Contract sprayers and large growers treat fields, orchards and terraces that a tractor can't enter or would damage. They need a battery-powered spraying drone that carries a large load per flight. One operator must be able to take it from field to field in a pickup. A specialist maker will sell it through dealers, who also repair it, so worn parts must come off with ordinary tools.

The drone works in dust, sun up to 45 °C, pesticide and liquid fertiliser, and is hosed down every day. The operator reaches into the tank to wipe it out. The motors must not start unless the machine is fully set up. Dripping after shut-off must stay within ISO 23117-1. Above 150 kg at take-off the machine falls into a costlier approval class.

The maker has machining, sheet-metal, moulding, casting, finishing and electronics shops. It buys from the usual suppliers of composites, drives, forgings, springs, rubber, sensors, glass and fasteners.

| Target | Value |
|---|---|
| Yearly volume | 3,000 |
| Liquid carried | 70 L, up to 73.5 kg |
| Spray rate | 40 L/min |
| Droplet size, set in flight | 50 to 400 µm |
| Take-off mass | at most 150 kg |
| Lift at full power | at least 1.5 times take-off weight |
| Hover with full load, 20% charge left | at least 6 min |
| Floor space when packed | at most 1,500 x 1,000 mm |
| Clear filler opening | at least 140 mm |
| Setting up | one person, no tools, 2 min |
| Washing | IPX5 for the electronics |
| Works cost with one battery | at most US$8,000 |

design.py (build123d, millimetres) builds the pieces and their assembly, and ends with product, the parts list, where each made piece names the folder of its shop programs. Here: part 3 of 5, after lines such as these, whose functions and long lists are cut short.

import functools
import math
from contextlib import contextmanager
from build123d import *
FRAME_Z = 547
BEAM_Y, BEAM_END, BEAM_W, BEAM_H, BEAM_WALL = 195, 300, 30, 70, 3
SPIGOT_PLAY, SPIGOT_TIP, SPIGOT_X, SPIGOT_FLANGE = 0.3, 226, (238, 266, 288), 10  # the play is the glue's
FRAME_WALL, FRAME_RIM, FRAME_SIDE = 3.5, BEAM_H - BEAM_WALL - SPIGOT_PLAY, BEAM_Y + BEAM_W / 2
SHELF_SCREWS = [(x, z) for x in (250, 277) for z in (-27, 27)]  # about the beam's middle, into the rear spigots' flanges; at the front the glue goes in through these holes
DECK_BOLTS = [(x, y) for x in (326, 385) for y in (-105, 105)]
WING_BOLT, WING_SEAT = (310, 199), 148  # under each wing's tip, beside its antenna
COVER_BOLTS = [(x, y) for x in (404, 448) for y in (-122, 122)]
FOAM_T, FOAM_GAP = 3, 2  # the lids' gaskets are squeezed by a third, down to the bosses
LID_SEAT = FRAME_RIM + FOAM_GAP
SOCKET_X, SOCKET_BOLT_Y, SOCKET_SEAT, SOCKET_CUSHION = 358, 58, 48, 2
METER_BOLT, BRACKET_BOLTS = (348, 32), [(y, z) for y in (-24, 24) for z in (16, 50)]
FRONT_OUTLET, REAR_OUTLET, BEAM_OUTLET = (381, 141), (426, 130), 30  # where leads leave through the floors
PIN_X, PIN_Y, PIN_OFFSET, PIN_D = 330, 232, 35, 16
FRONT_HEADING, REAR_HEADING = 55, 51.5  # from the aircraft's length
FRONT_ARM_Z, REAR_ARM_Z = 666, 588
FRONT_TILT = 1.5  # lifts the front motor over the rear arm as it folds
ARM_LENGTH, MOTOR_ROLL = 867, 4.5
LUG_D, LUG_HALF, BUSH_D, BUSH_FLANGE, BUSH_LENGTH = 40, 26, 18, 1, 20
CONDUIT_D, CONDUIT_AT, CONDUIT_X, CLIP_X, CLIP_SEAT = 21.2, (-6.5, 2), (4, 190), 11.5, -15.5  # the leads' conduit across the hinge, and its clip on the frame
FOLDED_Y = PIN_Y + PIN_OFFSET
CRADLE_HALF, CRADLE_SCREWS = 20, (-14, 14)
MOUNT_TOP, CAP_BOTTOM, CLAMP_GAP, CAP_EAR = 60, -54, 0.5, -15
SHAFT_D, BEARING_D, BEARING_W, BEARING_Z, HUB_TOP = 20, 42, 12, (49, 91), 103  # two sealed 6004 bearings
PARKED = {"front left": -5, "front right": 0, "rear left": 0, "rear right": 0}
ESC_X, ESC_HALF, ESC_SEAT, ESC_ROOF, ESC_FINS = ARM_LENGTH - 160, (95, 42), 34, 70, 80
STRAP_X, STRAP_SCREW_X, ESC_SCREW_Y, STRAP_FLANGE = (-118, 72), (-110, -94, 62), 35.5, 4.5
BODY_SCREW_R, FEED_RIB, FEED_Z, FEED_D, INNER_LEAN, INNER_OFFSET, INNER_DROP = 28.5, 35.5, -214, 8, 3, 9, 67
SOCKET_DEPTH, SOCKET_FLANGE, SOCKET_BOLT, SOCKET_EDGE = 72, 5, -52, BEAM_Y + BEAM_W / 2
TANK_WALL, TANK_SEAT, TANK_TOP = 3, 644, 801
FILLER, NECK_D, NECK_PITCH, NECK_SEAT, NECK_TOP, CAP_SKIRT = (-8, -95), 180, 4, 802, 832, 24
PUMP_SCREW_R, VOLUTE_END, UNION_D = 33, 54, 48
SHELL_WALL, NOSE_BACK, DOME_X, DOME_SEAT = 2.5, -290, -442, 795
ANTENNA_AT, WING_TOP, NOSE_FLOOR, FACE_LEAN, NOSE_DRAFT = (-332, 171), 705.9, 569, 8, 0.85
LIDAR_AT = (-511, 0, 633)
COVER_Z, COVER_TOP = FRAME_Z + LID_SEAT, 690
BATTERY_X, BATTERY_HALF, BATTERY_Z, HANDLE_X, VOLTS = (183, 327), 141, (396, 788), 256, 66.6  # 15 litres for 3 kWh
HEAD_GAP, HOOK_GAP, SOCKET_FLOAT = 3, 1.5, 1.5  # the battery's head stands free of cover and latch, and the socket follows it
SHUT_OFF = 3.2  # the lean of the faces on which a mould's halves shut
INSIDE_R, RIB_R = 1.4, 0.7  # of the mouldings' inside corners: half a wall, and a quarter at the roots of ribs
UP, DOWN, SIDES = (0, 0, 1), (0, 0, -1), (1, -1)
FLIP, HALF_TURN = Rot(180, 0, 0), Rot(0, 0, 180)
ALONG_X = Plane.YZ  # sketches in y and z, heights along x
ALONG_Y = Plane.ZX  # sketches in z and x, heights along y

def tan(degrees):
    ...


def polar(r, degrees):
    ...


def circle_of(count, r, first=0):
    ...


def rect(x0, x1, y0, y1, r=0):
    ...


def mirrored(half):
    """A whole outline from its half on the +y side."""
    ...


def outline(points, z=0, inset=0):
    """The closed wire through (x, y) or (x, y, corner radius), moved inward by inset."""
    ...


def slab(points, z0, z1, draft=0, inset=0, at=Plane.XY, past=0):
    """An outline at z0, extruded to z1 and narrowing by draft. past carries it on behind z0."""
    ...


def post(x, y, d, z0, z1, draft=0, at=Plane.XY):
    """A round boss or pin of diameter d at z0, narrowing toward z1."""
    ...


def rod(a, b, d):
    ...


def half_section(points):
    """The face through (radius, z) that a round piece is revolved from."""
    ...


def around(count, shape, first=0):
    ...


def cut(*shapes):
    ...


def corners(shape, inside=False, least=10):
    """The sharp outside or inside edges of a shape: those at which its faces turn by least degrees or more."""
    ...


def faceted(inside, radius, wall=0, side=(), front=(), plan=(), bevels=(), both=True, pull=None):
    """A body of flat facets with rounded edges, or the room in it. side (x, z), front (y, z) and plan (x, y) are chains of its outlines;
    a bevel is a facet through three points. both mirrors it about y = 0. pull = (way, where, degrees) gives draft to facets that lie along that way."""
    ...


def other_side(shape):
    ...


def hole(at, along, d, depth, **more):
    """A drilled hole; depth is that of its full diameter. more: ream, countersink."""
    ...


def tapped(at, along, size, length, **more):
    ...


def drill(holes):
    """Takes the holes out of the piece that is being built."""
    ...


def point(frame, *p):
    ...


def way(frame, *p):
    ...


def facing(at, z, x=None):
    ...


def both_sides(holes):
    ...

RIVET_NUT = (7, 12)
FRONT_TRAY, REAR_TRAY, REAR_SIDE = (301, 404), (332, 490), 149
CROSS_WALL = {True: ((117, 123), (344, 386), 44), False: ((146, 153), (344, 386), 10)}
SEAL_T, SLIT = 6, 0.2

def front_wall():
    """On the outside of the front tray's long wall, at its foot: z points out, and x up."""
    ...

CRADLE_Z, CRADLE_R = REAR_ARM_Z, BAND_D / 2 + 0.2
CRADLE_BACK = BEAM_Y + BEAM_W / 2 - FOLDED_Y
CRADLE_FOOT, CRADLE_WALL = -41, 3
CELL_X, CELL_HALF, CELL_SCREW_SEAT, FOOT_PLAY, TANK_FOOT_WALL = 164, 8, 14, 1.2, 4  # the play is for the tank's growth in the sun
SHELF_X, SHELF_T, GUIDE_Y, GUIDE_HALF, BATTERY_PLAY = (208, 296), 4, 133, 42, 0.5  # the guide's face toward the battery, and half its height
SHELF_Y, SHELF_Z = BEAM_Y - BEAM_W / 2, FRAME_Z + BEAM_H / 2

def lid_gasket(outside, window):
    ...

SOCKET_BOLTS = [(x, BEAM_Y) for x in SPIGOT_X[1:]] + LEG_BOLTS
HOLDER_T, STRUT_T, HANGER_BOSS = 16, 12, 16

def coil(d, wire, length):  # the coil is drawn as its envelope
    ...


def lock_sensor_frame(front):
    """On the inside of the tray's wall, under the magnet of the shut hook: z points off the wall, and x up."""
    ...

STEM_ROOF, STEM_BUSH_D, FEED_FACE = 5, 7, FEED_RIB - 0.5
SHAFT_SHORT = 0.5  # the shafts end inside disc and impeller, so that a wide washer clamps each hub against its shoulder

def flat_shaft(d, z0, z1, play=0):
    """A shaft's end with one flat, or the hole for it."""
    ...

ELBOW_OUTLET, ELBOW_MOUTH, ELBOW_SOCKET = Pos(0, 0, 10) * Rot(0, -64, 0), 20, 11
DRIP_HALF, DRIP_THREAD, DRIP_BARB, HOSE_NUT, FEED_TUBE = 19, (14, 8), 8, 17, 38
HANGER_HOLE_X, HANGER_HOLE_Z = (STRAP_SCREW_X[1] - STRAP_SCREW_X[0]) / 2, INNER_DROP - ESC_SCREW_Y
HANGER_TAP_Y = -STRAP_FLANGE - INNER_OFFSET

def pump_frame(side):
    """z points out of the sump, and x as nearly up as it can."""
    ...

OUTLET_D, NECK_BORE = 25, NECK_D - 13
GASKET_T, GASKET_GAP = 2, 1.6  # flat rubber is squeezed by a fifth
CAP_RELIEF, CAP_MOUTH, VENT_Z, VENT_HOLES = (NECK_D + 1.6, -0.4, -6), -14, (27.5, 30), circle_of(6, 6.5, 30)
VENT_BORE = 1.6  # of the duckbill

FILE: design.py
def filler_cap_moulding():
    """z = 0 is the face that bears on the gasket."""
    r = NECK_D / 2
    grip = [(*polar(55 if k % 4 < 2 else 45, 15 * k), 5) for k in range(24)]
    with BuildPart() as cap:
        revolve(half_section([(0, 0), (r - 2.45, 0), (r - 2.3, CAP_MOUTH + 2), (r + 0.5, CAP_MOUTH), (r + 0.7, -CAP_SKIRT), (r + 7, -CAP_SKIRT), (r + 6.8, -CAP_SKIRT + 3), (r + 4.6, -CAP_SKIRT + 3), (r + 4.4, -10), (r + 3.2, -10), (r + 3, 3, 3), (0, 3)]), Axis.Z)
        rib = slab([(-CAP_SKIRT, r + 2), (-CAP_SKIRT, r + 11.5), (-3, r + 10.3, 12), (6.5, r + 2, 10), (6.5, 66), (2, 58), (2, r + 1)], -2, 2, at=ALONG_Y) & slab(rect(50, 110, -1.7, 1.7), -CAP_SKIRT, 8, 1)
        add(around(12, rib, -4) + around(12, rib, 4))
        add(slab(grip, 2, 27, 3))
        fillet(cap.edges().group_by(Axis.Z)[-1], 2.5)
        cut(slab(grip, 2, 24.5, 3, inset=2.5, past=3))
        add([post(0, 0, 30, 26, VENT_Z[1], 5)])
        cut(post(0, 0, 25, 24, VENT_Z[0], 5), *(post(x, y, 3.5, 27, 31) for x, y in [(0, 0), *VENT_HOLES]))
    return cap.part


def make_filler_cap():  # the thread is turned after moulding
    """The thread is M180 x 4, and shuts in under three turns."""
    with BuildPart() as cap:
        add(filler_cap_moulding())
        cut(post(0, 0, NECK_D, CAP_RELIEF[2], CAP_MOUTH), post(0, 0, *CAP_RELIEF))
    return cap.part


def make_vent_valve():
    """Bought: its umbrella lets in the 40 litres of air a minute that replace the liquid, and the duckbill in its stem lets out the air that the sun warms. Both shut against splashes."""
    wall = VENT_Z[1] - VENT_Z[0]
    with BuildPart() as valve:
        revolve(half_section([(0, -2), (3, -2), (10.5, -0.5), (10.5, 0), (1.7, 0), (1.7, wall), (2.25, wall), (1, wall + 1.8), (0, wall + 1.8)]), Axis.Z)
        cut(post(0, 0, VENT_BORE, -2, wall), slab(rect(-VENT_BORE / 2, VENT_BORE / 2, -SLIT / 2, SLIT / 2), wall, wall + 2))
    return valve.part


def make_filler_strainer():
    """Bought: a mesh basket whose rim lies on the ring's ledge, below the gasket."""
    r = NECK_BORE / 2 - 2.6
    with BuildPart() as basket:
        revolve(half_section([(0, -90), (r - 14, -90), (r, 0), (r + 2.5, 0), (r + 2.5, 1), (r - 1, 1), (r - 15, -89), (0, -89)]), Axis.Z)
        cut(*around(12, slab([(-11, -80), (11, -80), (14, -12), (-14, -12)], 60, 95, at=ALONG_X)))
    return basket.part


# Pumps
OUTLET_FACE, NUT_Z, UNION_PITCH = 14, (6, 28), 2
PUMP_SCREWS = circle_of(4, PUMP_SCREW_R)
CHAMBER, SPIRAL, CUTWATER = (56, 36), (25.7, 27.6), 48

PORT_Y, PORT_Z, PORT_FACE, PORT_ROOT, PORT_BORE = 22, 43, 54, 33, 9  # the outlet leaves along the spiral's end
TAIL_D, TAIL_PITCH, TAIL_THREAD, TAIL_LENGTH, TAIL_SOCKET = 16, 1.5, 12, 21, 16
SEAL_GROOVE, SEAL_LEAD, SEAL_COLLAR = (58.8, 3.4), 1.3, 0.8  # for an O-ring 55 x 2 behind the collar on the motor's spigot, with a lead-in of 20 degrees (ISO 3601-2)


def make_tank_outlet():
    with BuildPart() as outlet:
        revolve(half_section([(9.7, -TANK_WALL), (OUTLET_D / 2 - 0.15, -TANK_WALL), (OUTLET_D / 2 - 0.05, 0), (14.2, 0), (14.4, 10), (21.9, 10), (22, OUTLET_FACE), (10.6, OUTLET_FACE)]), Axis.Z)
    return outlet.part


def pump_nut_moulding():
    z0, z1 = NUT_Z
    with BuildPart() as nut:
        revolve(half_section([(14.8, z0), (27, z0), (27.4, z1), (UNION_D / 2 - 1, z1), (UNION_D / 2 - 1.25, 10), (15, 10)]), Axis.Z)
        add(around(12, slab(rect(25.5, 33, -2, 2, 1.5), z1, z0, 1.5)))
    return nut.part


def make_pump_nut():  # the thread is turned after moulding
    """The thread is M48 x 2."""
    with BuildPart() as nut:
        add(pump_nut_moulding())
        cut(post(0, 0, UNION_D, NUT_Z[1], OUTLET_FACE))
    return nut.part


def make_union_seal():
    """Bought."""
    with BuildPart() as seal:
        revolve(half_section(rect(11, 22, 0, GASKET_T)), Axis.Z)
    return seal.part


VOLUTE_START = OUTLET_FACE + GASKET_GAP


def port_core():
    steps = [(0, 2), (PORT_BORE / 2, 2), (PORT_BORE / 2 + 0.15, 12), (6.8, PORT_ROOT - 3), (7, PORT_FACE), (7.2, 80), (0, 80)]
    return Solid.revolve(half_section(steps), 360, Axis.Z).moved(facing((0, PORT_Y, PORT_Z), (1, 0, 0)))


def spiral(z, more):
    """Two half circles that widen clockwise from the cutwater, the way the impeller turns."""
    first, last = (r + more for r in SPIRAL)
    middle, turn = (first + last) / 2, Rot(0, 0, CUTWATER)
    arcs = [Edge.make_three_point_arc((a, 0, z), ((a + b) / 2, (b - a) / 2, z), (b, 0, z)) for a, b in ((first, -middle), (-middle, last))]
    return turn * Wire([*arcs, Edge.make_line((last, 0, z), (first, 0, z))])


def volute_moulding():
    """The wall under the vanes is whole; the union's thread is cored from its dry side."""
    r, floor, step, y = CHAMBER[0] / 2, CHAMBER[1], VOLUTE_END - 3.6, PORT_Y
    with BuildPart() as volute:
        revolve(half_section([(10.5, VOLUTE_START), (13.8, VOLUTE_START), (14.1, floor - 3.5), (20.2, floor - 3.5), (20.5, VOLUTE_START), (UNION_D / 2 + 0.15, VOLUTE_START), (UNION_D / 2 + 0.4, floor - 3.5), (r + 2.6, floor - 3.5),
                              (r + 4, VOLUTE_END), (r, VOLUTE_END), (r - 0.05, step), (10.9, step)]), Axis.Z)
        with BuildPart(mode=Mode.PRIVATE) as bosses:
            add([post(*at, 9, VOLUTE_END, floor - 3.5, 1) for at in PUMP_SCREWS])
            neck = mirrored([(2, 7.3), (17, 7.3), (PORT_ROOT, 11.1)])
            add([Pos(0, y) * slab(neck, VOLUTE_END, floor - 3.5, 1), post(y, PORT_Z, 21.6, PORT_ROOT - 1, PORT_FACE, 0.6, at=ALONG_X)])
            cut(post(0, 0, 2 * r + 2, 0, 60))
        add(bosses.part)
        cut(Solid.make_loft([spiral(floor, 0), spiral(step + 0.5, 0.25)], ruled=True))
        cut(*(post(*at, 3.1, VOLUTE_END + 1, floor - 0.5, 0.5) for at in PUMP_SCREWS), port_core())
        # the neck is cored out from both sides
        cut(slab([(27.2, 7, 1), (30.5, 7, 1), (30.5, 29, 1), (14, 26.5, 1), (20, 19, 1)], floor - 4, floor - 2.2, 3), slab([(27.4, 8, 1), (30.3, 8, 1), (30.3, 18, 1), (21.3, 18, 1)], floor - 4, floor - 0.8, 3))
        cut(post(28.4, 11, 3.6, floor - 4, step - 1, 1), slab([(28.2, 15.5, 1), (31, 15.5, 1), (31, 29.5, 1), (18, 27, 1)], VOLUTE_END + 1, VOLUTE_END - 2, 3))
        seat, bottom = SEAL_GROOVE[0] / 2, VOLUTE_END - SEAL_GROOVE[1]
        revolve(half_section([(0, bottom), (seat, bottom), (seat, VOLUTE_END - SEAL_LEAD, 1), (seat + (SEAL_LEAD + 1) * tan(20), VOLUTE_END + 1), (0, VOLUTE_END + 1)]), Axis.Z, mode=Mode.SUBTRACT)
    return volute.part


def volute_holes():
    return [hole((PORT_FACE, PORT_Y, PORT_Z), (-1, 0, 0), TAIL_D - TAIL_PITCH, TAIL_THREAD + 5, tap=TAIL_D, pitch=TAIL_PITCH, tap_depth=TAIL_THREAD + 2.5)]


def make_pump_volute():
    with BuildPart() as volute:
        add(volute_moulding())
        revolve(half_section(rect(UNION_D / 2, UNION_D, VOLUTE_START, CHAMBER[1] - 4)), Axis.Z, mode=Mode.SUBTRACT)
        drill(volute_holes())
    return volute.part


IMPELLER_BACK, IMPELLER_HUB = VOLUTE_END - 4.5, VOLUTE_END - 13


def make_impeller():
    vane = [(9, 1), (16, 2.5, 14), (22, 8), (23.3, 6.6), (16.9, 0.7, 16), (9, -1)]
    with BuildPart() as impeller:
        add([post(0, 0, 49, IMPELLER_BACK, IMPELLER_BACK - 2.5, 2), post(0, 0, 12, IMPELLER_BACK - 1, IMPELLER_HUB, 2)])
        add(around(6, slab(vane, IMPELLER_BACK - 1, CHAMBER[1] + 0.8, 1)))
        cut(flat_shaft(6.5, IMPELLER_HUB - 1, VOLUTE_END, 0.03))
    return impeller.part


PUMP_MOTOR_LENGTH = 58


def make_pump_motor():
    """Bought: the sealed case, with its flange, spigot, shaft seal and driver."""
    length, collar = PUMP_MOTOR_LENGTH, SEAL_GROOVE[0] / 2 - 0.1
    nose = [(4.05, -3.5), (27.8, -3.5), (27.8, -SEAL_COLLAR), (collar, -SEAL_COLLAR), (collar, 0)]
    with BuildPart() as motor:
        revolve(half_section([*nose, (31, 0), (31, 4), (27.5, 5), (27.5, 40), (32, 42), (32, length - 6), (27, length), (0, length), (0, 38), (13, 38), (13, 6), (4.05, 6)]), Axis.Z)
        add([post(x, y, 10, 0, 4) for x, y in PUMP_SCREWS] + around(4, post(31, 0, 8, 42, length - 5), 45))
        cut(*(post(x, y, 4.2, 0, 4) for x, y in PUMP_SCREWS), *(post(x, y, 8.4, 4, length) for x, y in PUMP_SCREWS))
    return motor.part


def make_pump_rotor():
    """Bought: the same motor's rotor and shaft."""
    back, end = IMPELLER_BACK - VOLUTE_END, IMPELLER_HUB - VOLUTE_END
    with BuildPart() as rotor:
        add([post(0, 0, 25, 6.05, 37.95), post(0, 0, 8, back, 7), flat_shaft(6.5, back, end + SHAFT_SHORT)])
        cut(post(0, 0, 3, end, end + 9))
    return rotor.part


def make_hose_tail():
    """Bought."""
    r, end = PORT_BORE / 2, TAIL_LENGTH
    with BuildPart() as tail:
        revolve(half_section([(r, -TAIL_THREAD), (TAIL_D / 2, -TAIL_THREAD), (TAIL_D / 2, 0), (10.5, 0), (10.5, end - 3), (8.5, end), (HOSE_D / 2, end), (HOSE_D / 2, end - TAIL_SOCKET), (r, end - TAIL_SOCKET)]), Axis.Z)
    return tail.part


FLOWMETER_AT = (-299, 0, 418)


def make_flowmeter():
    """Bought: two magnetic channels on a strap that hangs from the front frame. Drawn where it hangs."""
    x, _, z = FLOWMETER_AT
    with BuildPart() as meter:
        add([slab(rect(x - 20, x + 16, -31, 31, 6), z + 40, z + 100), *(post(x, s * 18, 26, z, z + 40) for s in SIDES)])
        add([slab(rect(x - 22, x - 16, -24, 24), z + 90, FRAME_Z), slab(rect(-METER_BOLT[0] - 9, x - 16, -METER_BOLT[1] - 9, METER_BOLT[1] + 9, 5), FRAME_Z - 4, FRAME_Z)])
        cut(*(post(-METER_BOLT[0], s * METER_BOLT[1], 4.5, FRAME_Z - 5, FRAME_Z) for s in SIDES))
    return meter.part


# Nose, drawn where it stands
NOSE_PULL = ((-1, 0, 0), -NOSE_BACK, NOSE_DRAFT)


def nose_level(x, z, facing_up=1):
    """The frame of a level face of the nose, which has its draft."""
    return Pos(x, 0, z + facing_up * (x - NOSE_BACK) * tan(NOSE_DRAFT)) * Rot(0, -facing_up * NOSE_DRAFT, 0)


def lidar_frame():
    """On the nose's face: z points forward, and x up."""
    return Pos(*LIDAR_AT) * Rot(0, -90 - FACE_LEAN, 0)


@functools.cache
def nose_body(wall):
    back = [(NOSE_BACK + 30, 0), (NOSE_BACK + 30, 10)]
    face = [tuple(point(lidar_frame(), x, 0, 0))[::2] for x in (-60, 80)]
    centre = faceted((-450, 0, 650), 4, wall, side=face + [(-505, 725)], front=[(0, NOSE_FLOOR), (62, NOSE_FLOOR), (62, 727), (0, 727)], plan=back, pull=NOSE_PULL)
    cheek = faceted((-450, 68, 660), 5, wall, side=[(-509, 570), (-530, 716), (-487, 757), (-290, 784)], front=[(45, 780), (45, 520), (95, 520), (95, 700), (72, 784)], plan=[(-220, 0), (-220, 10)], both=False, pull=NOSE_PULL,
                    bevels=[((-503, 72, 570), (-524, 72, 716), (-462, 92, 650)), ((-509, 60, 570), (-530, 60, 716), (-502, 73, 570)), ((-524, 72, 716), (-484, 66, 757), (-462, 90, 700))])
    wings = faceted((-400, 0, 660), 10, wall, front=[(0, WING_TOP + 2), (226, WING_TOP + 2), (226, 630), (80, NOSE_FLOOR + 3), (0, NOSE_FLOOR + 3)], plan=back, pull=NOSE_PULL,
                    bevels=[((-464, 80, 666), (-454, 80, 573), (-441, 224, 684)), ((-464, 80, 666), (-441, 224, 684), (-440, 80, 705))])
    r = 48
    plan = lambda ahead: [(DOME_X - r - ahead, -r + 0.7, r - 1.5), (NOSE_BACK + 30, -r - 2.7), (NOSE_BACK + 30, r + 2.7), (DOME_X - r - ahead, r - 0.7, r - 1.5)]
    ridge = Solid.make_loft([outline(plan(-0.6), DOME_SEAT + 6, wall + 0.4), outline(plan(9), 712, wall - 5.8)], ruled=True)
    with BuildPart() as nose:
        add(wings)
        add([cheek, other_side(cheek)])
        fillet([edge for edge in nose.edges(Select.NEW) if abs(edge.center().Y) > 70], 13 + wall)
        split(bisect_by=Plane(under_nose(70)).offset(wall))
        add(ridge.split(Plane(dome_frame()).offset(-wall), keep=Keep.BOTTOM))
        add(centre)
        if wall:
            add(faceted((-400, 0, 730), 4, wall, side=[(-474, 710), (-450, 761), (-290, 783)], front=[(0, 710), (58, 710), (58, 790)], plan=back, pull=NOSE_PULL))
        split(bisect_by=Plane.YZ.offset(NOSE_BACK + 2 + wall), keep=Keep.BOTTOM)
        notches = lambda: corners(nose.part, inside=not wall).filter_by_position(Axis.X, -600, NOSE_BACK)
        if wall:
            fillet(notches().filter_by_position(Axis.Z, DOME_SEAT - 10, DOME_SEAT + 10), INSIDE_R)
        fillet(notches(), RIB_R)
    return nose.part


def dome_frame():
    return nose_level(DOME_X, DOME_SEAT + 2)


def antenna_frame(side):
    return nose_level(ANTENNA_AT[0], WING_TOP + 2) * Pos(0, side * ANTENNA_AT[1], 0)


def nose_opening():
    """What is left open behind the face, for the front frame and the arms. The mould's halves shut along the wings' edges, which lean for it."""
    low = slab(mirrored([(-412, 150), (-433.5, 216), (-433.5, 260), (-250, 260)]), 500, WING_TOP - 3.2)
    edge = slab([(-433.5, 216), (-385, 209), (-250, 209 - 135 * tan(SHUT_OFF)), (-250, 260), (-433.5, 260)], 690, 850)
    return [low, edge, other_side(edge)]


def lidar_window():
    return lidar_frame() * Solid.make_loft([outline(rect(-56, 61, -34, 34, 2), -4), outline(rect(-59, 67, -40, 40, 2), 2)], ruled=True)


def nose_ports():
    """The radar's seat, and the air slots in the +y cheek."""
    slot = [(656, -503, 2), (661, -490, 2), (692, -494, 2), (697, -508, 2)]
    return post(0, 0, 88.4, -SHELL_WALL - 0.5, 80, -1.5, at=Plane(dome_frame())), [slab(slot, 68, 300, -1, at=ALONG_Y), *(slab(rect(733, 749, x, x + 3, 1), 74, 300, -0.6, at=ALONG_Y) for x in (-434, -420, -406))]


def nose_moulding():
    seat, slots = nose_ports()
    with BuildPart() as shell:
        add(nose_body(0))
        cut(nose_body(SHELL_WALL))
        split(bisect_by=Plane.YZ.offset(NOSE_BACK), keep=Keep.BOTTOM)
        cut(*nose_opening())
        cut(lidar_window(), seat, *slots, *map(other_side, slots))
    return shell.part


DOME_SCREW_DROP, DOME_SPACER, CAMERA_X, LAMP_Y = 24, 3, -462, 55


def under_nose(y):
    return nose_level(CAMERA_X, NOSE_FLOOR - (1 if abs(y) > 45 else 0), -1) * Pos(0, y, 0)


NOSE_BOLTS = DECK_BOLTS + [(WING_BOLT[0], s * WING_BOLT[1]) for s in SIDES]


def nose_holes():
    down = lambda frame, d: hole(frame.position, way(frame, *DOWN), d, 4)
    holes = [down(antenna_frame(1), 8.5), *(down(Pos(nose_level(-x, WING_TOP + 2).position) * Pos(0, y, 0), 4.5) for x, y in NOSE_BOLTS if y > 0),
             hole(point(dome_frame(), 0, 50, -DOME_SCREW_DROP), (0, -1, 0), 5.5, 4), hole(under_nose(LAMP_Y + 8).position, way(under_nose(0), *UP), 6.5, 4),
             hole(point(chin_frame(), *CHIN_SCREWS[1], 0), way(chin_frame(), *UP), 4.5, 4)]
    return both_sides(holes) + [hole(under_nose(0).position, way(under_nose(0), *UP), 8.5, 4)]


def make_nose_shell():
    """It carries the radar and the antennas, and is screwed down at its chin, its shoulders and its wings' tips: it first rings above 75 Hz, over the blades' beat."""
    with BuildPart() as shell:
        add(nose_moulding())
        drill(nose_holes())
    return shell.part


def make_top_radar():
    """Bought."""
    with BuildPart() as radar:
        revolve(half_section([(0, -34), (44, -34), (44, 0), (47.5, 0), (47.5, 9), (44.5, 16), (43.5, 116, 42.5), (0, 116)]), Axis.Z)
        cut(*(rod((0, s * 45, -DOME_SCREW_DROP), (0, s * 32, -DOME_SCREW_DROP), 5) for s in SIDES))
    return radar.part


ANTENNA_BASE = 20


def make_antenna_base():
    """Its rim has a land for the gate."""
    with BuildPart() as base:
        revolve(half_section([(28.5, 0), (31, 0), (30.95, 1.5), (28.5, ANTENNA_BASE, 1.5), (4.4, ANTENNA_BASE), (4.2, 0), (6.4, 0), (6.8, ANTENNA_BASE - 2.5, INSIDE_R), (26.3, ANTENNA_BASE - 2.5, INSIDE_R)]), Axis.Z)
    return base.part


def make_satellite_antenna():
    """Bought."""
    with BuildPart() as antenna:
        revolve(half_section([(0, -ANTENNA_BASE - 10), (4, -ANTENNA_BASE - 10), (4, 0), (26.5, 0), (23.5, 46, 6), (0, 47)]), Axis.Z)
    return antenna.part


def make_rod_antenna():
    """Bought."""
    with BuildPart() as antenna:
        revolve(half_section([(0, 12), (3, 12), (3, 0), (13, 0), (13, -4), (9, -6), (8, -28), (5.5, -31), (5, -139, 2), (0, -139)]), Axis.Z)
    return antenna.part


LIDAR_DEPTH, LIDAR_SCREWS = 62, [(x, y) for x in (-8, 30) for y in (-22, 22)]


def make_lidar():
    """Bought."""
    with BuildPart() as lidar:
        add([slab(rect(-52, 66, -39, 39, 4), -LIDAR_DEPTH, -5), slab(rect(-55, 60, -33, 33, 2), -8, -3)])
        cut(*(post(x, y, 4, -LIDAR_DEPTH, -LIDAR_DEPTH + 9) for x, y in LIDAR_SCREWS))
    return lidar.part


def make_camera():
    """Bought: it looks forward and down from under the nose."""
    with BuildPart() as camera:
        add(slab([(0, -26), (-16, -26), (-22, -36, 2), (-54, -22, 4), (-62, 20, 4), (-30, 42, 4), (0, 42)], -28, 28, at=ALONG_Y))
        lens = Plane((-29, 0, -38), z_dir=(-32, 0, -14))
        add([post(0, 0, 8, 0, 6.5), post(0, 0, 26, -2, 6, 8, at=lens), post(0, 0, 15, 5, 9, 20, at=lens)])
    return camera.part


def make_work_lamp():
    """Bought: four lenses on a finned block."""
    with BuildPart() as lamp:
        add([slab(rect(-14, 22, -15, 15, 4), -38, -4), slab(rect(-8, 12, -8, 8, 3), -5, 0), post(0, 0, 6, 0, 9)])
        add([post(y, z, 10, -13, -17, 20, at=ALONG_X) for y in (-6.5, 6.5) for z in (-14, -27)])
        cut(*(slab(rect(x, x + 2, -16, 16), -39, -33) for x in (-4, 2, 8, 14)))
    return lamp.part


DECK_T, DECK_Z, DECK_HALF, STANDOFF_HOLE = 2, FRAME_Z + LID_SEAT, CROSS_WALL[True][0][1] + 1, 4.2
DECK_PLAN, DECK_WINDOW = rect(-FRONT_TRAY[1], -FRONT_TRAY[0], -DECK_HALF, DECK_HALF, 3), rect(8 - FRONT_TRAY[1], -FRONT_TRAY[0] - 8, 9 - DECK_HALF, DECK_HALF - 9, 3)
COMPUTER_X, COMPUTER_LIFT, COMPUTER_TOP = -352, 6, 36
COMPUTER_SCREWS, COMPUTER_Z = [(x, y) for x in (-15, 15) for y in (-81, 81)], DECK_Z + COMPUTER_LIFT
LINK_AT, LINK_TOP, LINK_SCREWS, LINK_UNITS = (-315, 45), 24, [(0, -32), (0, 32)], {1: "RTK receiver", -1: "Control radio"}  # by side
DECK_UNITS = {"Computer": ((COMPUTER_X, 0), COMPUTER_SCREWS)} | {name: ((LINK_AT[0], side * LINK_AT[1]), LINK_SCREWS) for side, name in LINK_UNITS.items()}
DECK_VENT = (-385, 0)  # the barometer's port, out of the wind under the nose


def deck_holes():
    return [(-x, y, 4.5) for x, y in DECK_BOLTS] + [(a + x, b + y, STANDOFF_HOLE) for (a, b), spots in DECK_UNITS.values() for x, y in spots] + [(*DECK_VENT, VENT_THREAD[0] + 0.5)]


def make_sensor_deck():
    """It is the lid of the flight board's compartment, and carries computer, receiver and radio on blind standoffs."""
    with BuildPart() as deck:
        add(slab(DECK_PLAN, 0, DECK_T))
        cut(*(post(x, y, d, 0, DECK_T) for x, y, d in deck_holes()))
    return deck.part


def make_deck_gasket():
    return lid_gasket(DECK_PLAN, DECK_WINDOW)


BRACKET_T, BRACKET_HALF = 7, 43
CHIN_SCREWS = [(0, -37), (0, 37)]


def bracket_foot():
    return HALF_TURN * Pos(0, 0, FRAME_Z) * front_wall()


def chin_frame():
    """Under the nose's floor, behind the camera."""
    return nose_level(-426, NOSE_FLOOR, -1)


def bracket_section():
    """As (x, z): a foot on the frame's wall, a short arm, a flange behind the lidar, and a ledge for the nose's floor."""
    foot, back, t = bracket_foot(), lidar_frame() * Pos(0, 0, -LIDAR_DEPTH), BRACKET_T
    on = lambda frame, x, z, r=0: (point(frame, x, 0, z).X, point(frame, x, 0, z).Z, r)
    floor = chin_frame() * Pos(0, 0, SHELL_WALL)
    root = floor.inverse() * foot * Pos(0, 0, t)
    ledge = [on(floor, root.position.X - 0.6, 8, 2), on(floor, -7, 8), on(floor, -7, 1), on(floor, -5, 0), on(floor, root.position.X - 0.5, 0)]
    return [on(foot, 8, 0), on(foot, 65, 0), on(foot, 65, t), on(back, -17, -t, 3), on(back, 38, -t), on(back, 38, 0), on(back, -26, 0, 3), on(foot, 56.5, t, 1.5), *ledge, on(foot, 8, t)]


def bracket_holes():
    foot, back = bracket_foot(), lidar_frame() * Pos(0, 0, -LIDAR_DEPTH)
    return [hole(point(foot, z, y, 0), way(foot, *UP), 5.5, BRACKET_T + 1) for y, z in BRACKET_BOLTS] + [hole(point(back, x, y, 0), way(back, *DOWN), 4.5, BRACKET_T + 1) for x, y in LIDAR_SCREWS] + \
        [tapped(point(chin_frame(), x, y, SHELL_WALL), way(chin_frame(), *UP), 4, 9.5) for x, y in CHIN_SCREWS]


def make_lidar_bracket():
    """Sawn from an extrusion. It holds the lidar and the nose's chin on the casting, so that both ring well above the rotors' beat."""
    with BuildPart() as bracket:
        add(slab(bracket_section(), -BRACKET_HALF, BRACKET_HALF, at=Plane.XZ))
        drill(bracket_holes())
    return bracket.part


DAMPER_LENGTH, DAMPER_STUD = 6, 6


def make_board_damper():
    """Bought: a stiff rubber buffer with two studs. On four of them the board rings at 170 Hz sideways and 420 Hz upright: above the blades' beat, 39 to 72 Hz,
    which the processor filters out by the rotors' speed, and below the motors' whine."""
    with BuildPart() as damper:
        add([post(0, 0, 8, 0, DAMPER_LENGTH), post(0, 0, 3, -DAMPER_STUD, DAMPER_LENGTH + DAMPER_STUD)])
    return damper.part


def pillar(length, stud, size=4):
    """Bought: a hexagon pillar, with a stud below and a thread in its top."""
    with BuildPart() as part:
        with BuildSketch():
            RegularPolygon(size * 0.875, 6, major_radius=False)
        extrude(amount=length)
        add(post(0, 0, size, 0, -stud))
        cut(post(0, 0, size, length, length - min(3 * size, length - 2)))
    return part.part


def make_computer():
    """Bought: the perception computer in its sealed case."""
    with BuildPart() as box:
        add([slab(rect(-22, 22, -75, 75, 5), 0, COMPUTER_TOP), slab(rect(-22, 22, -87, 87, 5), 0, 3)])
        cut(*(slab(rect(-23, 23, y, y + 4), COMPUTER_TOP - 8, COMPUTER_TOP + 1) for y in range(-50, 50, 8)), *(post(x, y, 3.4, 0, 3) for x, y in COMPUTER_SCREWS))
    return box.part


def link_unit():
    """Bought: a sealed case with two ears, two antenna sockets and a lead to the flight board."""
    with BuildPart() as box:
        add([slab(rect(-11, 11, -27, 27, 3), 0, LINK_TOP), slab(rect(-11, 11, -37, 37, 3), 0, 3)])
        cut(*(post(x, y, 3.4, 0, 3) for x, y in LINK_SCREWS))
    return box.part


def make_rtk_receiver():
    return link_unit()


def make_control_radio():
    return link_unit()


BOARD_T = 1.6
FLIGHT_BOARD, POWER_BOARD = (70, 120), (84, 230)
# Each plug has its twin on the -y side. x counts toward the tail.
FLIGHT_PLUGS = {"feed": (14, 54), "signal": (-5.2, 54), "cell": (-17.5, 54), "lock": (-2, 44), "lamp": (-13, 44), "more": (-26, 44), "link": (28, 44)}
POWER_PLUGS = {"pump": (-31, 86), "inner": (-13, 86), "outer": (5, 86), "feed": (-30, 106), "signal": (-12, 106), "cell": (1, 106), "lock": (12, 106), "more": (22, 52), "spray": (27, 107), "avionics": (37.5, 92)}
FLIGHT_BOARD_HOLES, POWER_BOARD_HOLES = ([(a * x, b * y) for a in SIDES for b in SIDES] for x, y in ((30, 55), (37, 58)))


def board(size, holes):
    with BuildPart() as part:
        with BuildSketch():
            Rectangle(*size)
            with Locations(*holes):
                Circle(1.6, mode=Mode.SUBTRACT)
        extrude(amount=BOARD_T)
    return part.part


def make_flight_board():
    return board(FLIGHT_BOARD, FLIGHT_BOARD_HOLES)


def make_power_board():
    return board(POWER_BOARD, POWER_BOARD_HOLES)


# Rear cover and battery, drawn where they stand
TONGUE_END, TONGUE_TOP = 393, 709
LATCH_AT, BATTERY_LATCH_HALF, BATTERY_LATCH_TURN, LATCH_TAIL, LATCH_REST = (390, 683), 14, 21, 46, 679
COVER_ROOF, CATCH_SPRING_X, CATCH_SPRING_Z, CATCH_SPRING = 675, 411, 660, (10, 1.1, 10, 31, 42)  # outside, wire, coils, fitted and free length: 10 N at the tail
COVER_GASKET = mirrored([(REAR_TRAY[0], 153.5, 4), (393, 153.5, 2), (398, 149.5, 2), (482, 149.5, 5), (REAR_TRAY[1], 141, 5)]), mirrored([(341, 143, 3), (479, 143, 3), (483.5, 138.5, 3)])
SOCKET_GASKET = rect(-20, 18, -51, 51, 5), rect(-15, 13, -45, 45, 3)


def cover_body(wall):
    z = COVER_Z - 20
    main = faceted((400, 0, 640), 5, wall, side=[(335, z), (490, z), (488, 658), (474, COVER_ROOF), (337, COVER_ROOF), (335, z)], front=[(149, z), (147, 657), (132, COVER_ROOF)], plan=[(490, 141), (482, 149)], pull=(UP, COVER_Z, 2))
    crest = faceted((345, 0, 640), 5, wall, side=[(332, z), (391, z), (389, 668), (377, COVER_TOP), (334, COVER_TOP), (332, z)], front=[(153, z), (150, 668), (134, COVER_TOP)])
    return [main, crest]


def rear_cover_moulding():
    """Two ribs under the roof take the battery latch's pull out to the screws."""
    (x, z), y, under, reach = LATCH_AT, BATTERY_LATCH_HALF + 0.3, COVER_ROOF - SHELL_WALL, COVER_BOLTS[1][1]
    with BuildPart() as cover:
        add(cover_body(0))
        split(bisect_by=Plane.XY.offset(COVER_Z))
        cheek = [(COVER_ROOF - 1, x - 12), (z + 6.5, x - 9, 5), (z + 6.5, x + 5, 5), (COVER_ROOF - 1, x + 14)]
        add([slab(cheek, s * (y - 1), s * (y + 6), at=ALONG_Y) & slab(rect(360, 420, s * y, s * (y + 5)), COVER_ROOF - 1, z + 8, 0.6) for s in SIDES])
        add(slab(rect(x - 9, x - 3.7, 3 - y, y - 3, 1), COVER_ROOF - 1, LATCH_REST, 1))
        fillet(corners(cover.part, inside=True), RIB_R)
        cut(*cover_body(SHELL_WALL))
        add([*(post(*at, 14, COVER_Z, COVER_ROOF - 1, -1) for at in COVER_BOLTS), post(CATCH_SPRING_X, 0, 16, COVER_ROOF - 1, CATCH_SPRING_Z - SHELL_WALL, 1.5)])
        fillet(corners(cover.part, inside=True), INSIDE_R)
        section = mirrored([(under + 1, 2), (under, 2), (under, 1, RIB_R), (under - 16, 1 - 16 * tan(0.6))])
        add([Pos(rib, 0, 0) * (slab(section, -reach, reach, at=ALONG_Y) & slab(rect(-5, 5, -reach, reach), under + 2, under - 17, 0.6)) for rib in (x + 4, x + 11)])
        well = half_section([(0, -1), (2.25, -1), (2.25, SHELL_WALL), (4.7, SHELL_WALL, RIB_R), (4.7 + 80 * tan(1), SHELL_WALL + 80), (0, SHELL_WALL + 80)])
        cut(*(Pos(*at, COVER_Z) * Solid.revolve(well, 360, Axis.Z) for at in COVER_BOLTS))
        cut(slab(SOCKET_GASKET[1], COVER_TOP - 4, COVER_TOP + 1, -1, inset=-SOCKET_FLOAT, at=Plane((SOCKET_X, 0, 0))), post(CATCH_SPRING_X, 0, CATCH_SPRING[0] + 0.6, CATCH_SPRING_Z, 680, -1.5))
    return cover.part


def rear_cover_holes():
    return [hole((LATCH_AT[0], -BATTERY_LATCH_HALF - 5.2, LATCH_AT[1]), (0, 1, 0), 4.9, 2 * BATTERY_LATCH_HALF + 11, ream=4.96)]


def make_rear_cover():
    with BuildPart() as cover:
        add(rear_cover_moulding())
        drill(rear_cover_holes())
    return cover.part


def make_cover_gasket():
    return lid_gasket(*COVER_GASKET)


def make_socket_gasket():
    return lid_gasket(*SOCKET_GASKET)


def battery_latch_section():
    """As (x, z) from the pivot. The battery's tongue slides down the ramp, and the hook springs over it; a pull on the battery draws the hook shut."""
    end, under, rest, roof = TONGUE_END + HOOK_GAP - LATCH_AT[0], TONGUE_TOP + HOOK_GAP - LATCH_AT[1], LATCH_REST - LATCH_AT[1], COVER_ROOF - LATCH_AT[1]
    tail = tuple(point(Rot(0, 0, BATTERY_LATCH_TURN), LATCH_TAIL, roof, 0))[:2]
    seat = CATCH_SPRING_Z + CATCH_SPRING[3] - LATCH_AT[1] - 2
    return [(-6.6, rest, 0.5), (-3, rest), (-1, -5.5, 3), (4, -5.5, 4), (11, seat, 3), (30, seat), tail, (tail[0], tail[1] + 4, 1), (28, seat + 9, 10), (end + 9, seat + 11, 6), (end + 7, under + 18, 2), (end + 2, under + 18, 2),
            (-3.5, under + 2, 1), (-3.5, under, 0.5), (end, under, 0.5), (end, 5.5, 1), (-3, 5.5, 4), (-6, 0, 4)]


def battery_latch_holes():
    return [hole((0, -BATTERY_LATCH_HALF, 0), (0, 1, 0), 5.1, 2 * BATTERY_LATCH_HALF + 1), hole((CATCH_SPRING_X - LATCH_AT[0], 0, CATCH_SPRING_Z + CATCH_SPRING[3] - LATCH_AT[1] - 2), UP, CATCH_SPRING[0] + 0.5, 2)]


def make_battery_latch():
    """Sawn from an extrusion. A thumb on its tail frees the battery."""
    with BuildPart() as latch:
        add(slab(battery_latch_section(), -BATTERY_LATCH_HALF, BATTERY_LATCH_HALF, at=Plane.XZ))
        drill(battery_latch_holes())
    return latch.part


def make_battery_spring():
    return coil(*CATCH_SPRING[:2], CATCH_SPRING[3])


BUS_Y, BUS_Z, BUS_SIZE = 22, FRAME_Z + SOCKET_SEAT + 6, (106, 22, 6)
BUS_X, BUS_BOLTS, BUS_TAPS = SOCKET_X + 18, (7, 21), (35, 48, 61, 74, 87, 100)


SOCKET_TOP, TERMINAL_TOP, BLADE_HEIGHT = COVER_TOP - FRAME_Z - SOCKET_SEAT, BUS_Z - FRAME_Z - SOCKET_SEAT, 28
SOCKET_EAR, MOUNT_HOLE = 5, 11


def make_socket_blade():
    """Bought: one pole of the battery's socket, with its tapped terminal."""
    with BuildPart() as contact:
        add([slab(rect(-3, 1, -14, 14), TERMINAL_TOP - 12, SOCKET_TOP + BLADE_HEIGHT), slab(rect(-3, 46, -11, 11), TERMINAL_TOP - 12, TERMINAL_TOP)])
        cut(*(post(BUS_X - SOCKET_X + x, 0, 6, TERMINAL_TOP - 12, TERMINAL_TOP) for x in BUS_BOLTS))
    return contact.part


def make_battery_socket():
    """Bought: the socket's body, with the signal pins and a shoulder for its gasket."""
    shoulder = SOCKET_TOP - SHELL_WALL - FOAM_GAP
    with BuildPart() as socket:
        add([slab(rect(-15, 13, -45, 45, 3), -8, SOCKET_TOP), slab(rect(-10, 10, -SOCKET_BOLT_Y - 10, SOCKET_BOLT_Y + 10, 5), 0, SOCKET_EAR), slab(SOCKET_GASKET[0], shoulder - 3, shoulder)])
        cut(*(post(0, s * SOCKET_BOLT_Y, MOUNT_HOLE, 0, SOCKET_EAR) for s in SIDES), *(Pos(0, s * BUS_Y, 0) * make_socket_blade() for s in SIDES))
    return socket.part


def make_socket_mount():
    """Bought: a rubber grommet round a steel sleeve, which takes the screw's force. The socket floats on two."""
    r, t, top = MOUNT_HOLE / 2, SOCKET_CUSHION, SOCKET_EAR + SOCKET_CUSHION
    with BuildPart() as mount:
        revolve(half_section([(2.65, -t), (r + 0.3, -t), (r + 1, 0), (r, 0), (r, SOCKET_EAR), (r + 2, SOCKET_EAR), (r + 2, top), (2.65, top)]), Axis.Z)
    return mount.part


def bus_bar_holes():
    return [tapped((x, 0, BUS_SIZE[2]), DOWN, 5, BUS_SIZE[2] + 2) for x in BUS_TAPS]


def make_bus_bar():
    with BuildPart() as bar:
        with BuildSketch():
            Rectangle(*BUS_SIZE[:2], align=(Align.MIN, Align.CENTER))
        extrude(amount=BUS_SIZE[2])
        drill(bus_bar_holes() + bus_bar_bolt_holes())
    return bar.part


def bus_bar_bolt_holes():
    return [hole((x, 0, BUS_SIZE[2]), DOWN, 6.6, BUS_SIZE[2] + 1) for x in BUS_BOLTS]


def make_battery():
    """Bought: with air channels between its cells, a sunk handle over its centre of mass, flared grooves for the guides, and a head that slides onto the socket's blades."""
    (x0, x1), (bottom, top), head, y = BATTERY_X, BATTERY_Z, COVER_TOP + HEAD_GAP, BATTERY_HALF
    a, b, floor, seat = SHELF_X[0] - BATTERY_PLAY, SHELF_X[1] + BATTERY_PLAY, GUIDE_Y - BATTERY_PLAY, SHELF_Z + GUIDE_HALF
    with BuildPart() as pack:
        add(slab(rect(x0, x1, -y, y, 10), bottom, top))
        chamfer(pack.edges().group_by(Axis.Z)[0], 7)
        split(bisect_by=Plane((x1, 0, 742), z_dir=(38, 0, 50)), keep=Keep.BOTTOM)
        tongue = [(head, x1), (head, TONGUE_END - 4), (head + 7, TONGUE_END), (TONGUE_TOP, TONGUE_END), (TONGUE_TOP, x1)]
        add([slab(rect(x1 - 5, SOCKET_X + 16, -55, 55, 5), head, 738), slab(tongue, -BATTERY_LATCH_HALF, BATTERY_LATCH_HALF, at=ALONG_Y)])
        groove = slab([(bottom - 1, a - 9), (bottom + 30, a), (seat, a), (seat, b), (bottom + 30, b), (bottom - 1, b + 9)], 0, y + 1, at=ALONG_Y) & \
            slab([(floor - 7, bottom - 1), (floor, bottom + 20), (floor, seat), (y + 1, seat), (y + 1, bottom - 1)], x0, x1, at=ALONG_X)
        cut(groove, other_side(groove))
        cut(slab(rect(HANDLE_X - 38, HANDLE_X + 38, -55, 55, 10), top - 44, top), *(slab(rect(x0 - 1, x0 + 3, slot - 3, slot + 3), bottom + 40, top - 50) for slot in range(-112, 113, 16)))
        add(slab(rect(top - 20, top - 8, HANDLE_X - 9, HANDLE_X + 9, 4), -57, 57, at=ALONG_Y))
        for s in SIDES:
            slot = rect(SOCKET_X - 3, SOCKET_X + 1, s * BUS_Y - 14.5, s * BUS_Y + 14.5)
            cut(slab(slot, COVER_TOP, COVER_TOP + BLADE_HEIGHT + HEAD_GAP), slab(slot, head + 4, head - 1, -30))
    return pack.part


# Standard parts


def lug(barrel):
    """Bought."""
    with BuildPart() as part:
        add([slab(rect(-6, 12, -5.5, 5.5, 3), 0, 2), post(0, barrel / 2, barrel, 9, 24, at=ALONG_X)])
        cut(post(0, 0, 5.3, 0, 2))
    return part.part


def make_cable_lug():
    return lug(9)


def make_feed_lug():
    return lug(7.6)


def make_small_lug():
    return lug(4.4)


def inline_fuse(lead, d, length):
    """Bought."""
    with BuildPart() as fuse:
        revolve(half_section(mirrored([(lead / 2 + 0.1, length / 2), (lead / 2 + 2, length / 2), (d / 2, length / 2 - 5)])), Axis.Z)
    return fuse.part


def sleeve(bore, outside, length):
    """Bought."""
    with BuildPart() as part:
        with BuildSketch():
            Circle(outside / 2)
            Circle(bore / 2, mode=Mode.SUBTRACT)
        extrude(amount=length)
    return part.part


SEALING_WASHER = (4.5, 7, 1)  # at each screw that passes a lid inside its gasket


def make_sealing_washer():
    return sleeve(*SEALING_WASHER)


def make_radar_spacer():
    return sleeve(5.3, 8, DOME_SPACER)


def make_rivet_nut():  # the bulge behind the wall is left off
    return sleeve(5, *RIVET_NUT)


GROMMETS = {"Beam grommet": (10, 3.2, BEAM_WALL), "Front grommet": (20, 12, FRAME_WALL), "Rear grommet": (12.5, 4, FRAME_WALL)}  # hole, bore, wall

def grommet(d, bore, wall):
    """Bought."""
    with BuildPart() as part:
        revolve(half_section([(bore / 2, -1), (d / 2 + 1.5, -1), (d / 2 + 1.5, 0), (d / 2, 0), (d / 2, wall), (d / 2 + 0.6, wall), (d / 2 - 0.4, wall + 1.5), (bore / 2, wall + 1.5)]), Axis.Z)
    return part.part


VENT_THREAD = (12, 1.5, 10)  # diameter, pitch and length


def make_membrane_vent():
    """Bought: it lets air through and keeps water out, so that a compartment has the pressure outside it. It seals on an O-ring under its head."""
    r, length = VENT_THREAD[0] / 2, VENT_THREAD[2]
    with BuildPart() as vent:
        revolve(half_section([(3, -length), (r, -length), (r, 0), (8.5, 0), (8.5, 7, 1.5), (0, 7), (0, 5), (3, 5)]), Axis.Z)
        cut(*around(4, rod((0, 0, 3.5), (9, 0, 3.5), 2)))
    return vent.part


CLIP_FLOOR = 3


def make_conduit_clip():
    """Bought: the conduit snaps in, and a rib in the clip stands in one of its grooves."""
    z = CONDUIT_AT[1] - CLIP_SEAT
    with BuildPart() as clip:
        add([post(0, z, CONDUIT_D + 4, -5.5, 5.5, at=ALONG_X), slab(rect(-5.5, 5.5, -5.5, 5.5), 0, z)])
        cut(post(0, z, CONDUIT_D + 0.1, -6, 6, at=ALONG_X), slab([(-7.5, z), (7.5, z), (9.5, z + 14), (-9.5, z + 14)], -6, 6, at=ALONG_X), post(0, 0, 4.5, 0, z), post(0, 0, 8.2, CLIP_FLOOR, z))
    return clip.part


def make_bearing_ring(outer):
    inside, outside = (27, BEARING_D) if outer else (SHAFT_D, 27)
    with BuildPart() as ring:
        revolve(half_section(rect(inside / 2 + 0.1 * outer, outside / 2, 0, BEARING_W, 0.3)), Axis.Z)
    return ring.part


CAP_HEADS = {3: 5.5, 4: 7, 5: 8.5, 6: 10, 8: 13, 12: 18}
NUTS = {"ISO10511 M4": (7, 5), "ISO7040 M8": (13, 9.2), "ISO4035 M6": (10, 3), "ISO4035 M8": (13, 4), "ISO4035 M12x1.5": (18, 6), "ISO10511 M3": (5.5, 4)}
WASHERS = {"ISO7093 M3": (3.2, 9, 0.8), "ISO7093 M8": (8.4, 24, 2), "ISO7089 M8": (8.4, 16, 1.6), "ISO7089 M12": (13, 24, 2.5), "DIN137 M8": (8.4, 16, 0.5)}


@functools.cache
def standard(name):
    kind, size = name.split()
    d, length = (*map(float, size.lstrip("M").split("x")), 0)[:2]
    r = d / 2
    with BuildPart() as part:
        if name in NUTS:
            with BuildSketch():
                RegularPolygon(NUTS[name][0] / 2, 6, major_radius=False)
                Circle(r, mode=Mode.SUBTRACT)
            extrude(amount=NUTS[name][1])
        elif name in WASHERS:
            revolve(half_section(rect(WASHERS[name][0] / 2, WASHERS[name][1] / 2, 0, WASHERS[name][2])), Axis.Z)
        elif kind == "ISO2338":
            add(post(0, 0, d, 0, length))
        elif kind == "STANDOFF":
            revolve(half_section(rect(r, STANDOFF_HOLE / 2, 0, length)), Axis.Z)
        else:
            head = {"ISO4762": [(r, 0), (CAP_HEADS.get(d, 0) / 2, 0), (CAP_HEADS.get(d, 0) / 2, d), (0, d)], "ISO7380": [(r, 0), (0.94 * d, 0), (0.94 * d, 0.1 * d), (0.4 * d, 0.55 * d), (0, 0.55 * d)],
                    "TAPPING": [(r, 0), (0.95 * d, 0), (0.95 * d, 0.45 * d), (0.6 * d, 0.83 * d), (0, 0.83 * d)], "ISO10642": [(r, -0.62 * d), (1.12 * d, 0), (0, 0)]}[kind]
            revolve(half_section([(0, -length), (r, -length), *head]), Axis.Z)
            if kind != "TAPPING":
                with BuildSketch(Plane.XY.offset(head[-1][1])):
                    RegularPolygon(0.3 * d, 6, major_radius=False)
                extrude(amount=-0.35 * d, mode=Mode.SUBTRACT)
    return part.part


STANDARD = {
    "Beam bolt": "ISO4762 M6x30", "Leg screw": "ISO4762 M6x20", "Spigot screw": "ISO7380 M6x12", "Shelf screw": "ISO4762 M4x16", "Socket bolt": "ISO10642 M5x40", "Tee leg screw": "ISO7380 M4x40", "Tee bar screw": "ISO7380 M4x35",
    "Tee nut": "ISO10511 M4", "Hanger screw": "ISO7380 M4x40", "Holder screw": "ISO7380 M4x25", "Strut screw": "ISO7380 M4x20", "Cradle screw": "ISO7380 M5x16", "Keeper bolt": "ISO4762 M8x35",
    "Latch pin": "ISO2338 6x30", "Root bolt": "ISO7380 M5x10", "Pin washer": "ISO7093 M8", "Pin screw": "ISO7380 M8x12", "Retainer screw": "ISO7380 M3x8", "Ring screw": "ISO7380 M2.5x8",
    "Shaft washer": "ISO7089 M12", "Shaft screw": "ISO4762 M12x20", "Mount bolt": "ISO4762 M6x90", "Guard screw": "ISO7380 M5x25", "Hub screw": "ISO7380 M5x45", "Blade spring": "DIN137 M8",
    "Nut washer": "ISO7089 M8", "Blade nut": "ISO7040 M8", "Module screw": "ISO7380 M3x6", "Case screw": "ISO4762 M4x12", "Strap screw": "ISO7380 M4x16", "Stem screw": "ISO4762 M5x16", "Body screw": "ISO4762 M3x12",
    "Spindle screw": "ISO7380 M3x10", "Shaft end screw": "ISO7380 M3x8", "Shaft end washer": "ISO7093 M3", "Thin nut": "ISO4035 M6", "Pump screw": "TAPPING 3.9x16", "Computer screw": "ISO7380 M3x8",
    "Board standoff": "STANDOFF M3x6", "Board screw": "ISO7380 M3x6", "Lidar screw": "ISO7380 M4x12", "Cover screw": "ISO7380 M4x10", "Radar screw": "ISO7380 M5x16", "Stud nut": "ISO4035 M8",
    "Battery socket screw": "ISO7380 M5x20", "Bus bolt": "ISO7380 M6x16", "Lug screw": "ISO7380 M5x8", "Angle screw": "ISO4762 M4x20", "Meter screw": "ISO7380 M4x10", "Bracket screw": "ISO4762 M5x14",
    "Tank screw": "ISO4762 M5x14", "Battery latch pin": "ISO2338 5x40", "Driver screw": "ISO7380 M2.5x8", "Clip screw": "ISO7380 M4x10", "Vent nut": "ISO4035 M12x1.5", "Board nut": "ISO10511 M3",
}


# Assembly: each copy's place, its body, and the step at which it goes in
PLACES, BODIES, JOINS, STEPS = {}, {"frame": []}, [], [[]]
JOINTS, STOPS, DRIVES, SPRINGS, CABLES = [], [], [], [], []
CORNERS = {"front left": (True, -1), "front right": (True, 1), "rear left": (False, -1), "rear right": (False, 1)}


def listed(v):
    return [round(c, 5) for c in v]


def put(piece, at, body="frame", come=UP, travel=40, along_with=False, path=None):
    """Places a copy. It comes in along come, given in its own frame."""
    PLACES.setdefault(piece, []).append(at)
    copy = f"{piece}-{len(PLACES[piece])}"
    BODIES.setdefault(body, []).append(copy)
    if along_with:
        STEPS[-1][-1]["put"].append(copy)
    elif path:
        STEPS[-1].append({"put": [copy], "path": [listed(way(at, *move)) for move in path]})
    else:
        STEPS[-1].append({"put": [copy], "from": listed(way(at, *come)), "travel": travel})
    return copy


def screws(piece, frame, spots, z=0, head=UP, body="frame", travel=None):
    """Screws or nuts at (x, y) and height z of a frame, all in one step."""
    length = 6 if STANDARD[piece] in NUTS else float((STANDARD[piece].split("x") + [6])[1])
    return [put(piece, frame * facing((*spot, z)[:3], head), body, travel=travel or length + 4, along_with=k > 0) for k, spot in enumerate(spots)]


@contextmanager
def group(name, come, travel):
    """What is put in here is built aside, and then goes in as one."""
    STEPS.append([])
    yield
    steps = STEPS.pop()
    STEPS[-1] += [{"group": name, "steps": steps}, {"put": ["@" + name], "from": listed(come), "travel": travel}]


def joint(name, on, moves, at, axis=UP, **more):
    JOINTS.append({"name": name, "type": "hinge", "on": on, "moves": moves, "at": listed(at.position), "axis": listed(way(at, *axis)), **more})


def end_turn(front):
    return HALF_TURN if front else Location()


def arm_frame(corner):
    """The arm's frame with z up, and the side of it to which the arm folds."""
    front, side = CORNERS[corner]
    hand = -side if front else side
    z, tilt, heading = (FRONT_ARM_Z, FRONT_TILT, FRONT_HEADING) if front else (REAR_ARM_Z, 0, REAR_HEADING)
    return end_turn(front) * Pos(PIN_X, hand * PIN_Y, z) * Rot(0, tilt, 0) * Rot(0, 0, hand * heading) * Pos(0, -hand * PIN_OFFSET, 0), hand


def rolled(corner, x):
    arm, hand = arm_frame(corner)
    return arm * Pos(x, 0, 0) * Rot(-hand * MOTOR_ROLL, 0, 0)


def rotor_frame(corner):
    return rolled(corner, ARM_LENGTH) * Rot(0, 0, PARKED[corner])


def controller_frame(corner):
    return rolled(corner, ESC_X) * Rot(90 * arm_frame(corner)[1], 0, 0)


def hanger_frame(corner):
    hand = arm_frame(corner)[1]
    return rolled(corner, ESC_X + STRAP_SCREW_X[0] + HANGER_HOLE_X) * Pos(0, 0, -ESC_SCREW_Y) * Rot(0, INNER_LEAN, 0) * Rot(0, 0, 90 - 90 * hand) * Pos(0, STRAP_FLANGE, -HANGER_HOLE_Z)


def atomizer_frame(corner, outer):
    if outer:
        return rolled(corner, ARM_LENGTH) * Pos(0, 0, CAP_BOTTOM) * HALF_TURN
    return hanger_frame(corner) * Pos(0, HANGER_TAP_Y, 0) * Rot(0, 0, 90 - 90 * arm_frame(corner)[1])


def feed_frame(atomizer):
    """At the mouth of an atomizer's elbow, with z along its hose."""
    return atomizer * facing((FEED_FACE, 0, FEED_Z), (1, 0, 0), DOWN) * ELBOW_OUTLET * Pos(0, 0, ELBOW_MOUTH)


def drip_frame(atomizer):
    return feed_frame(atomizer) * Pos(0, 0, FEED_TUBE - ELBOW_SOCKET + DRIP_HALF + DRIP_THREAD[1])


def volute_frame(side):
    return pump_frame(side) * Rot(0, 0, -side * 50)


def tail_frame(side):
    return volute_frame(side) * facing((PORT_FACE, PORT_Y, PORT_Z), (1, 0, 0))


def put_vent(at, wall):
    put("Membrane vent", at, travel=VENT_THREAD[2] + 4)
    screws("Vent nut", at, [(0, 0)], -wall, DOWN)


def put_lead_seals(front):
    """They go in last, round the harness."""
    end, at = "Front" if front else "Rear", end_turn(front) * Pos(0, -SEAL_T / 2, FRAME_Z)
    for side in SIDES:
        JOINS.append([put(end + " lead seal", at * Pos(0, side * sum(CROSS_WALL[front][0]) / 2, 0) * Location(ALONG_Y), come=(1, 0, 0), travel=60), end + " frame-1", "glue"])


def build_end_frame(front):
    at, (x, y) = end_turn(front) * Pos(0, 0, FRAME_Z), FRONT_OUTLET if front else REAR_OUTLET
    end = "Front" if front else "Rear"
    frame = put(end + " frame", at)
    for corner, (_, side) in (item for item in CORNERS.items() if item[1][0] == front):
        arm, hand = arm_frame(corner)
        if front or side > 0:
            JOINS.append([put(end + " grommet", at * Pos(x, hand * y, 0), come=DOWN, travel=8), frame, "snap"])
        else:
            put_vent(at * Pos(x, hand * y, 0) * FLIP, FRAME_WALL)
        clip = arm * Pos(CLIP_X, hand * CONDUIT_AT[0], CLIP_SEAT)
        put("Conduit clip", clip)
        screws("Clip screw", clip, [(0, 0)], CLIP_FLOOR, travel=40)
        JOINS.append([put("Lock sensor", lock_sensor_place(corner), come=(1, 0, 0), travel=30), frame, "glue"])
        JOINS.extend([put("Hinge bush", arm * Pos(0, hand * PIN_OFFSET, 0) * turn * Pos(0, 0, LUG_HALF), travel=25), frame, "press"] for turn in (Location(), FLIP))
    return frame


def lock_sensor_place(corner):
    front, hand = CORNERS[corner][0], arm_frame(corner)[1]
    at, flip = lock_sensor_frame(front), lambda v: (v.X, hand * v.Y, v.Z)
    return end_turn(front) * Pos(0, 0, FRAME_Z) * facing(flip(at.position), flip(way(at, *UP)), flip(way(at, 1, 0, 0)))


def cell_frame(front, side):
    return end_turn(front) * Pos(0, side * BEAM_Y, FRAME_Z + BEAM_H)


def build_frame():
    base, beams = Pos(0, 0, FRAME_Z), []
    ends = [build_end_frame(False)]
    for turn, side in ((Location(), 1), (HALF_TURN, -1)):
        beams.append(put("Side beam", turn * Pos(0, BEAM_Y, FRAME_Z + BEAM_H / 2), come=(-side, 0, 0), travel=85))
        JOINS.append([put("Beam grommet", base * Pos(-BEAM_OUTLET, side * BEAM_Y, 0), come=DOWN, travel=8), beams[-1], "snap"])
        JOINS.extend([put("Rivet nut", turn * facing((0, FRAME_SIDE - RIVET_NUT[1], CRADLE_Z + z), (0, 1, 0)), travel=15), beams[-1], "crimp"] for z in CRADLE_SCREWS)
    with group("front end", (-1, 0, 0), 85):
        ends.append(build_end_frame(True))
    JOINS.extend([beam, end, "glue"] for beam in beams for end in ends)
    for turn in (Location(), HALF_TURN):
        screws("Spigot screw", turn * base, [(SPIGOT_X[0], s * BEAM_Y) for s in SIDES], 0, DOWN)
    for turn in (Location(), FLIP):
        put("Battery shelf", Pos(0, 0, SHELF_Z) * turn, come=(0, -1, 0), travel=20)
        screws("Shelf screw", Pos(0, 0, SHELF_Z) * turn, [(x, SHELF_Y - SHELF_T, z) for x, z in SHELF_SCREWS], head=(0, -1, 0), travel=65)
    with group("landing gear", DOWN, 30):
        build_gear()
    for front in (False, True):
        for side in SIDES:
            put("Load cell", cell_frame(front, side), travel=20)
            screws("Beam bolt", cell_frame(front, side), [(x, 0) for x in SPIGOT_X[1:]], CELL_SCREW_SEAT)
            screws("Leg screw", end_turn(front), [(x, side * y) for x, y in SOCKET_BOLTS], FRAME_Z - SOCKET_FLANGE, DOWN)
    for turn in (HALF_TURN, Location()):
        at = turn * Pos(0, FOLDED_Y, CRADLE_Z)
        cradle = put("Arm cradle", at, come=(0, 1, 0))
        screws("Cradle screw", at, [(0, CRADLE_BACK + 5, z) for z in CRADLE_SCREWS], head=(0, 1, 0))
        JOINS.append([put("Cradle liner", at * Location(ALONG_X), come=(1, 0, 0), travel=60), cradle, "glue"])
        put("Rod antenna", at * Pos(0, 0, CRADLE_FOOT), come=DOWN, travel=10)


def bolt_hanger(at, thick):
    for piece, s in (("Hanger screw", -1), ("Tee nut", 1)):
        screws(piece, at, [(0, s * HANGER_BOSS, thick / 2)], head=(0, s, 0))
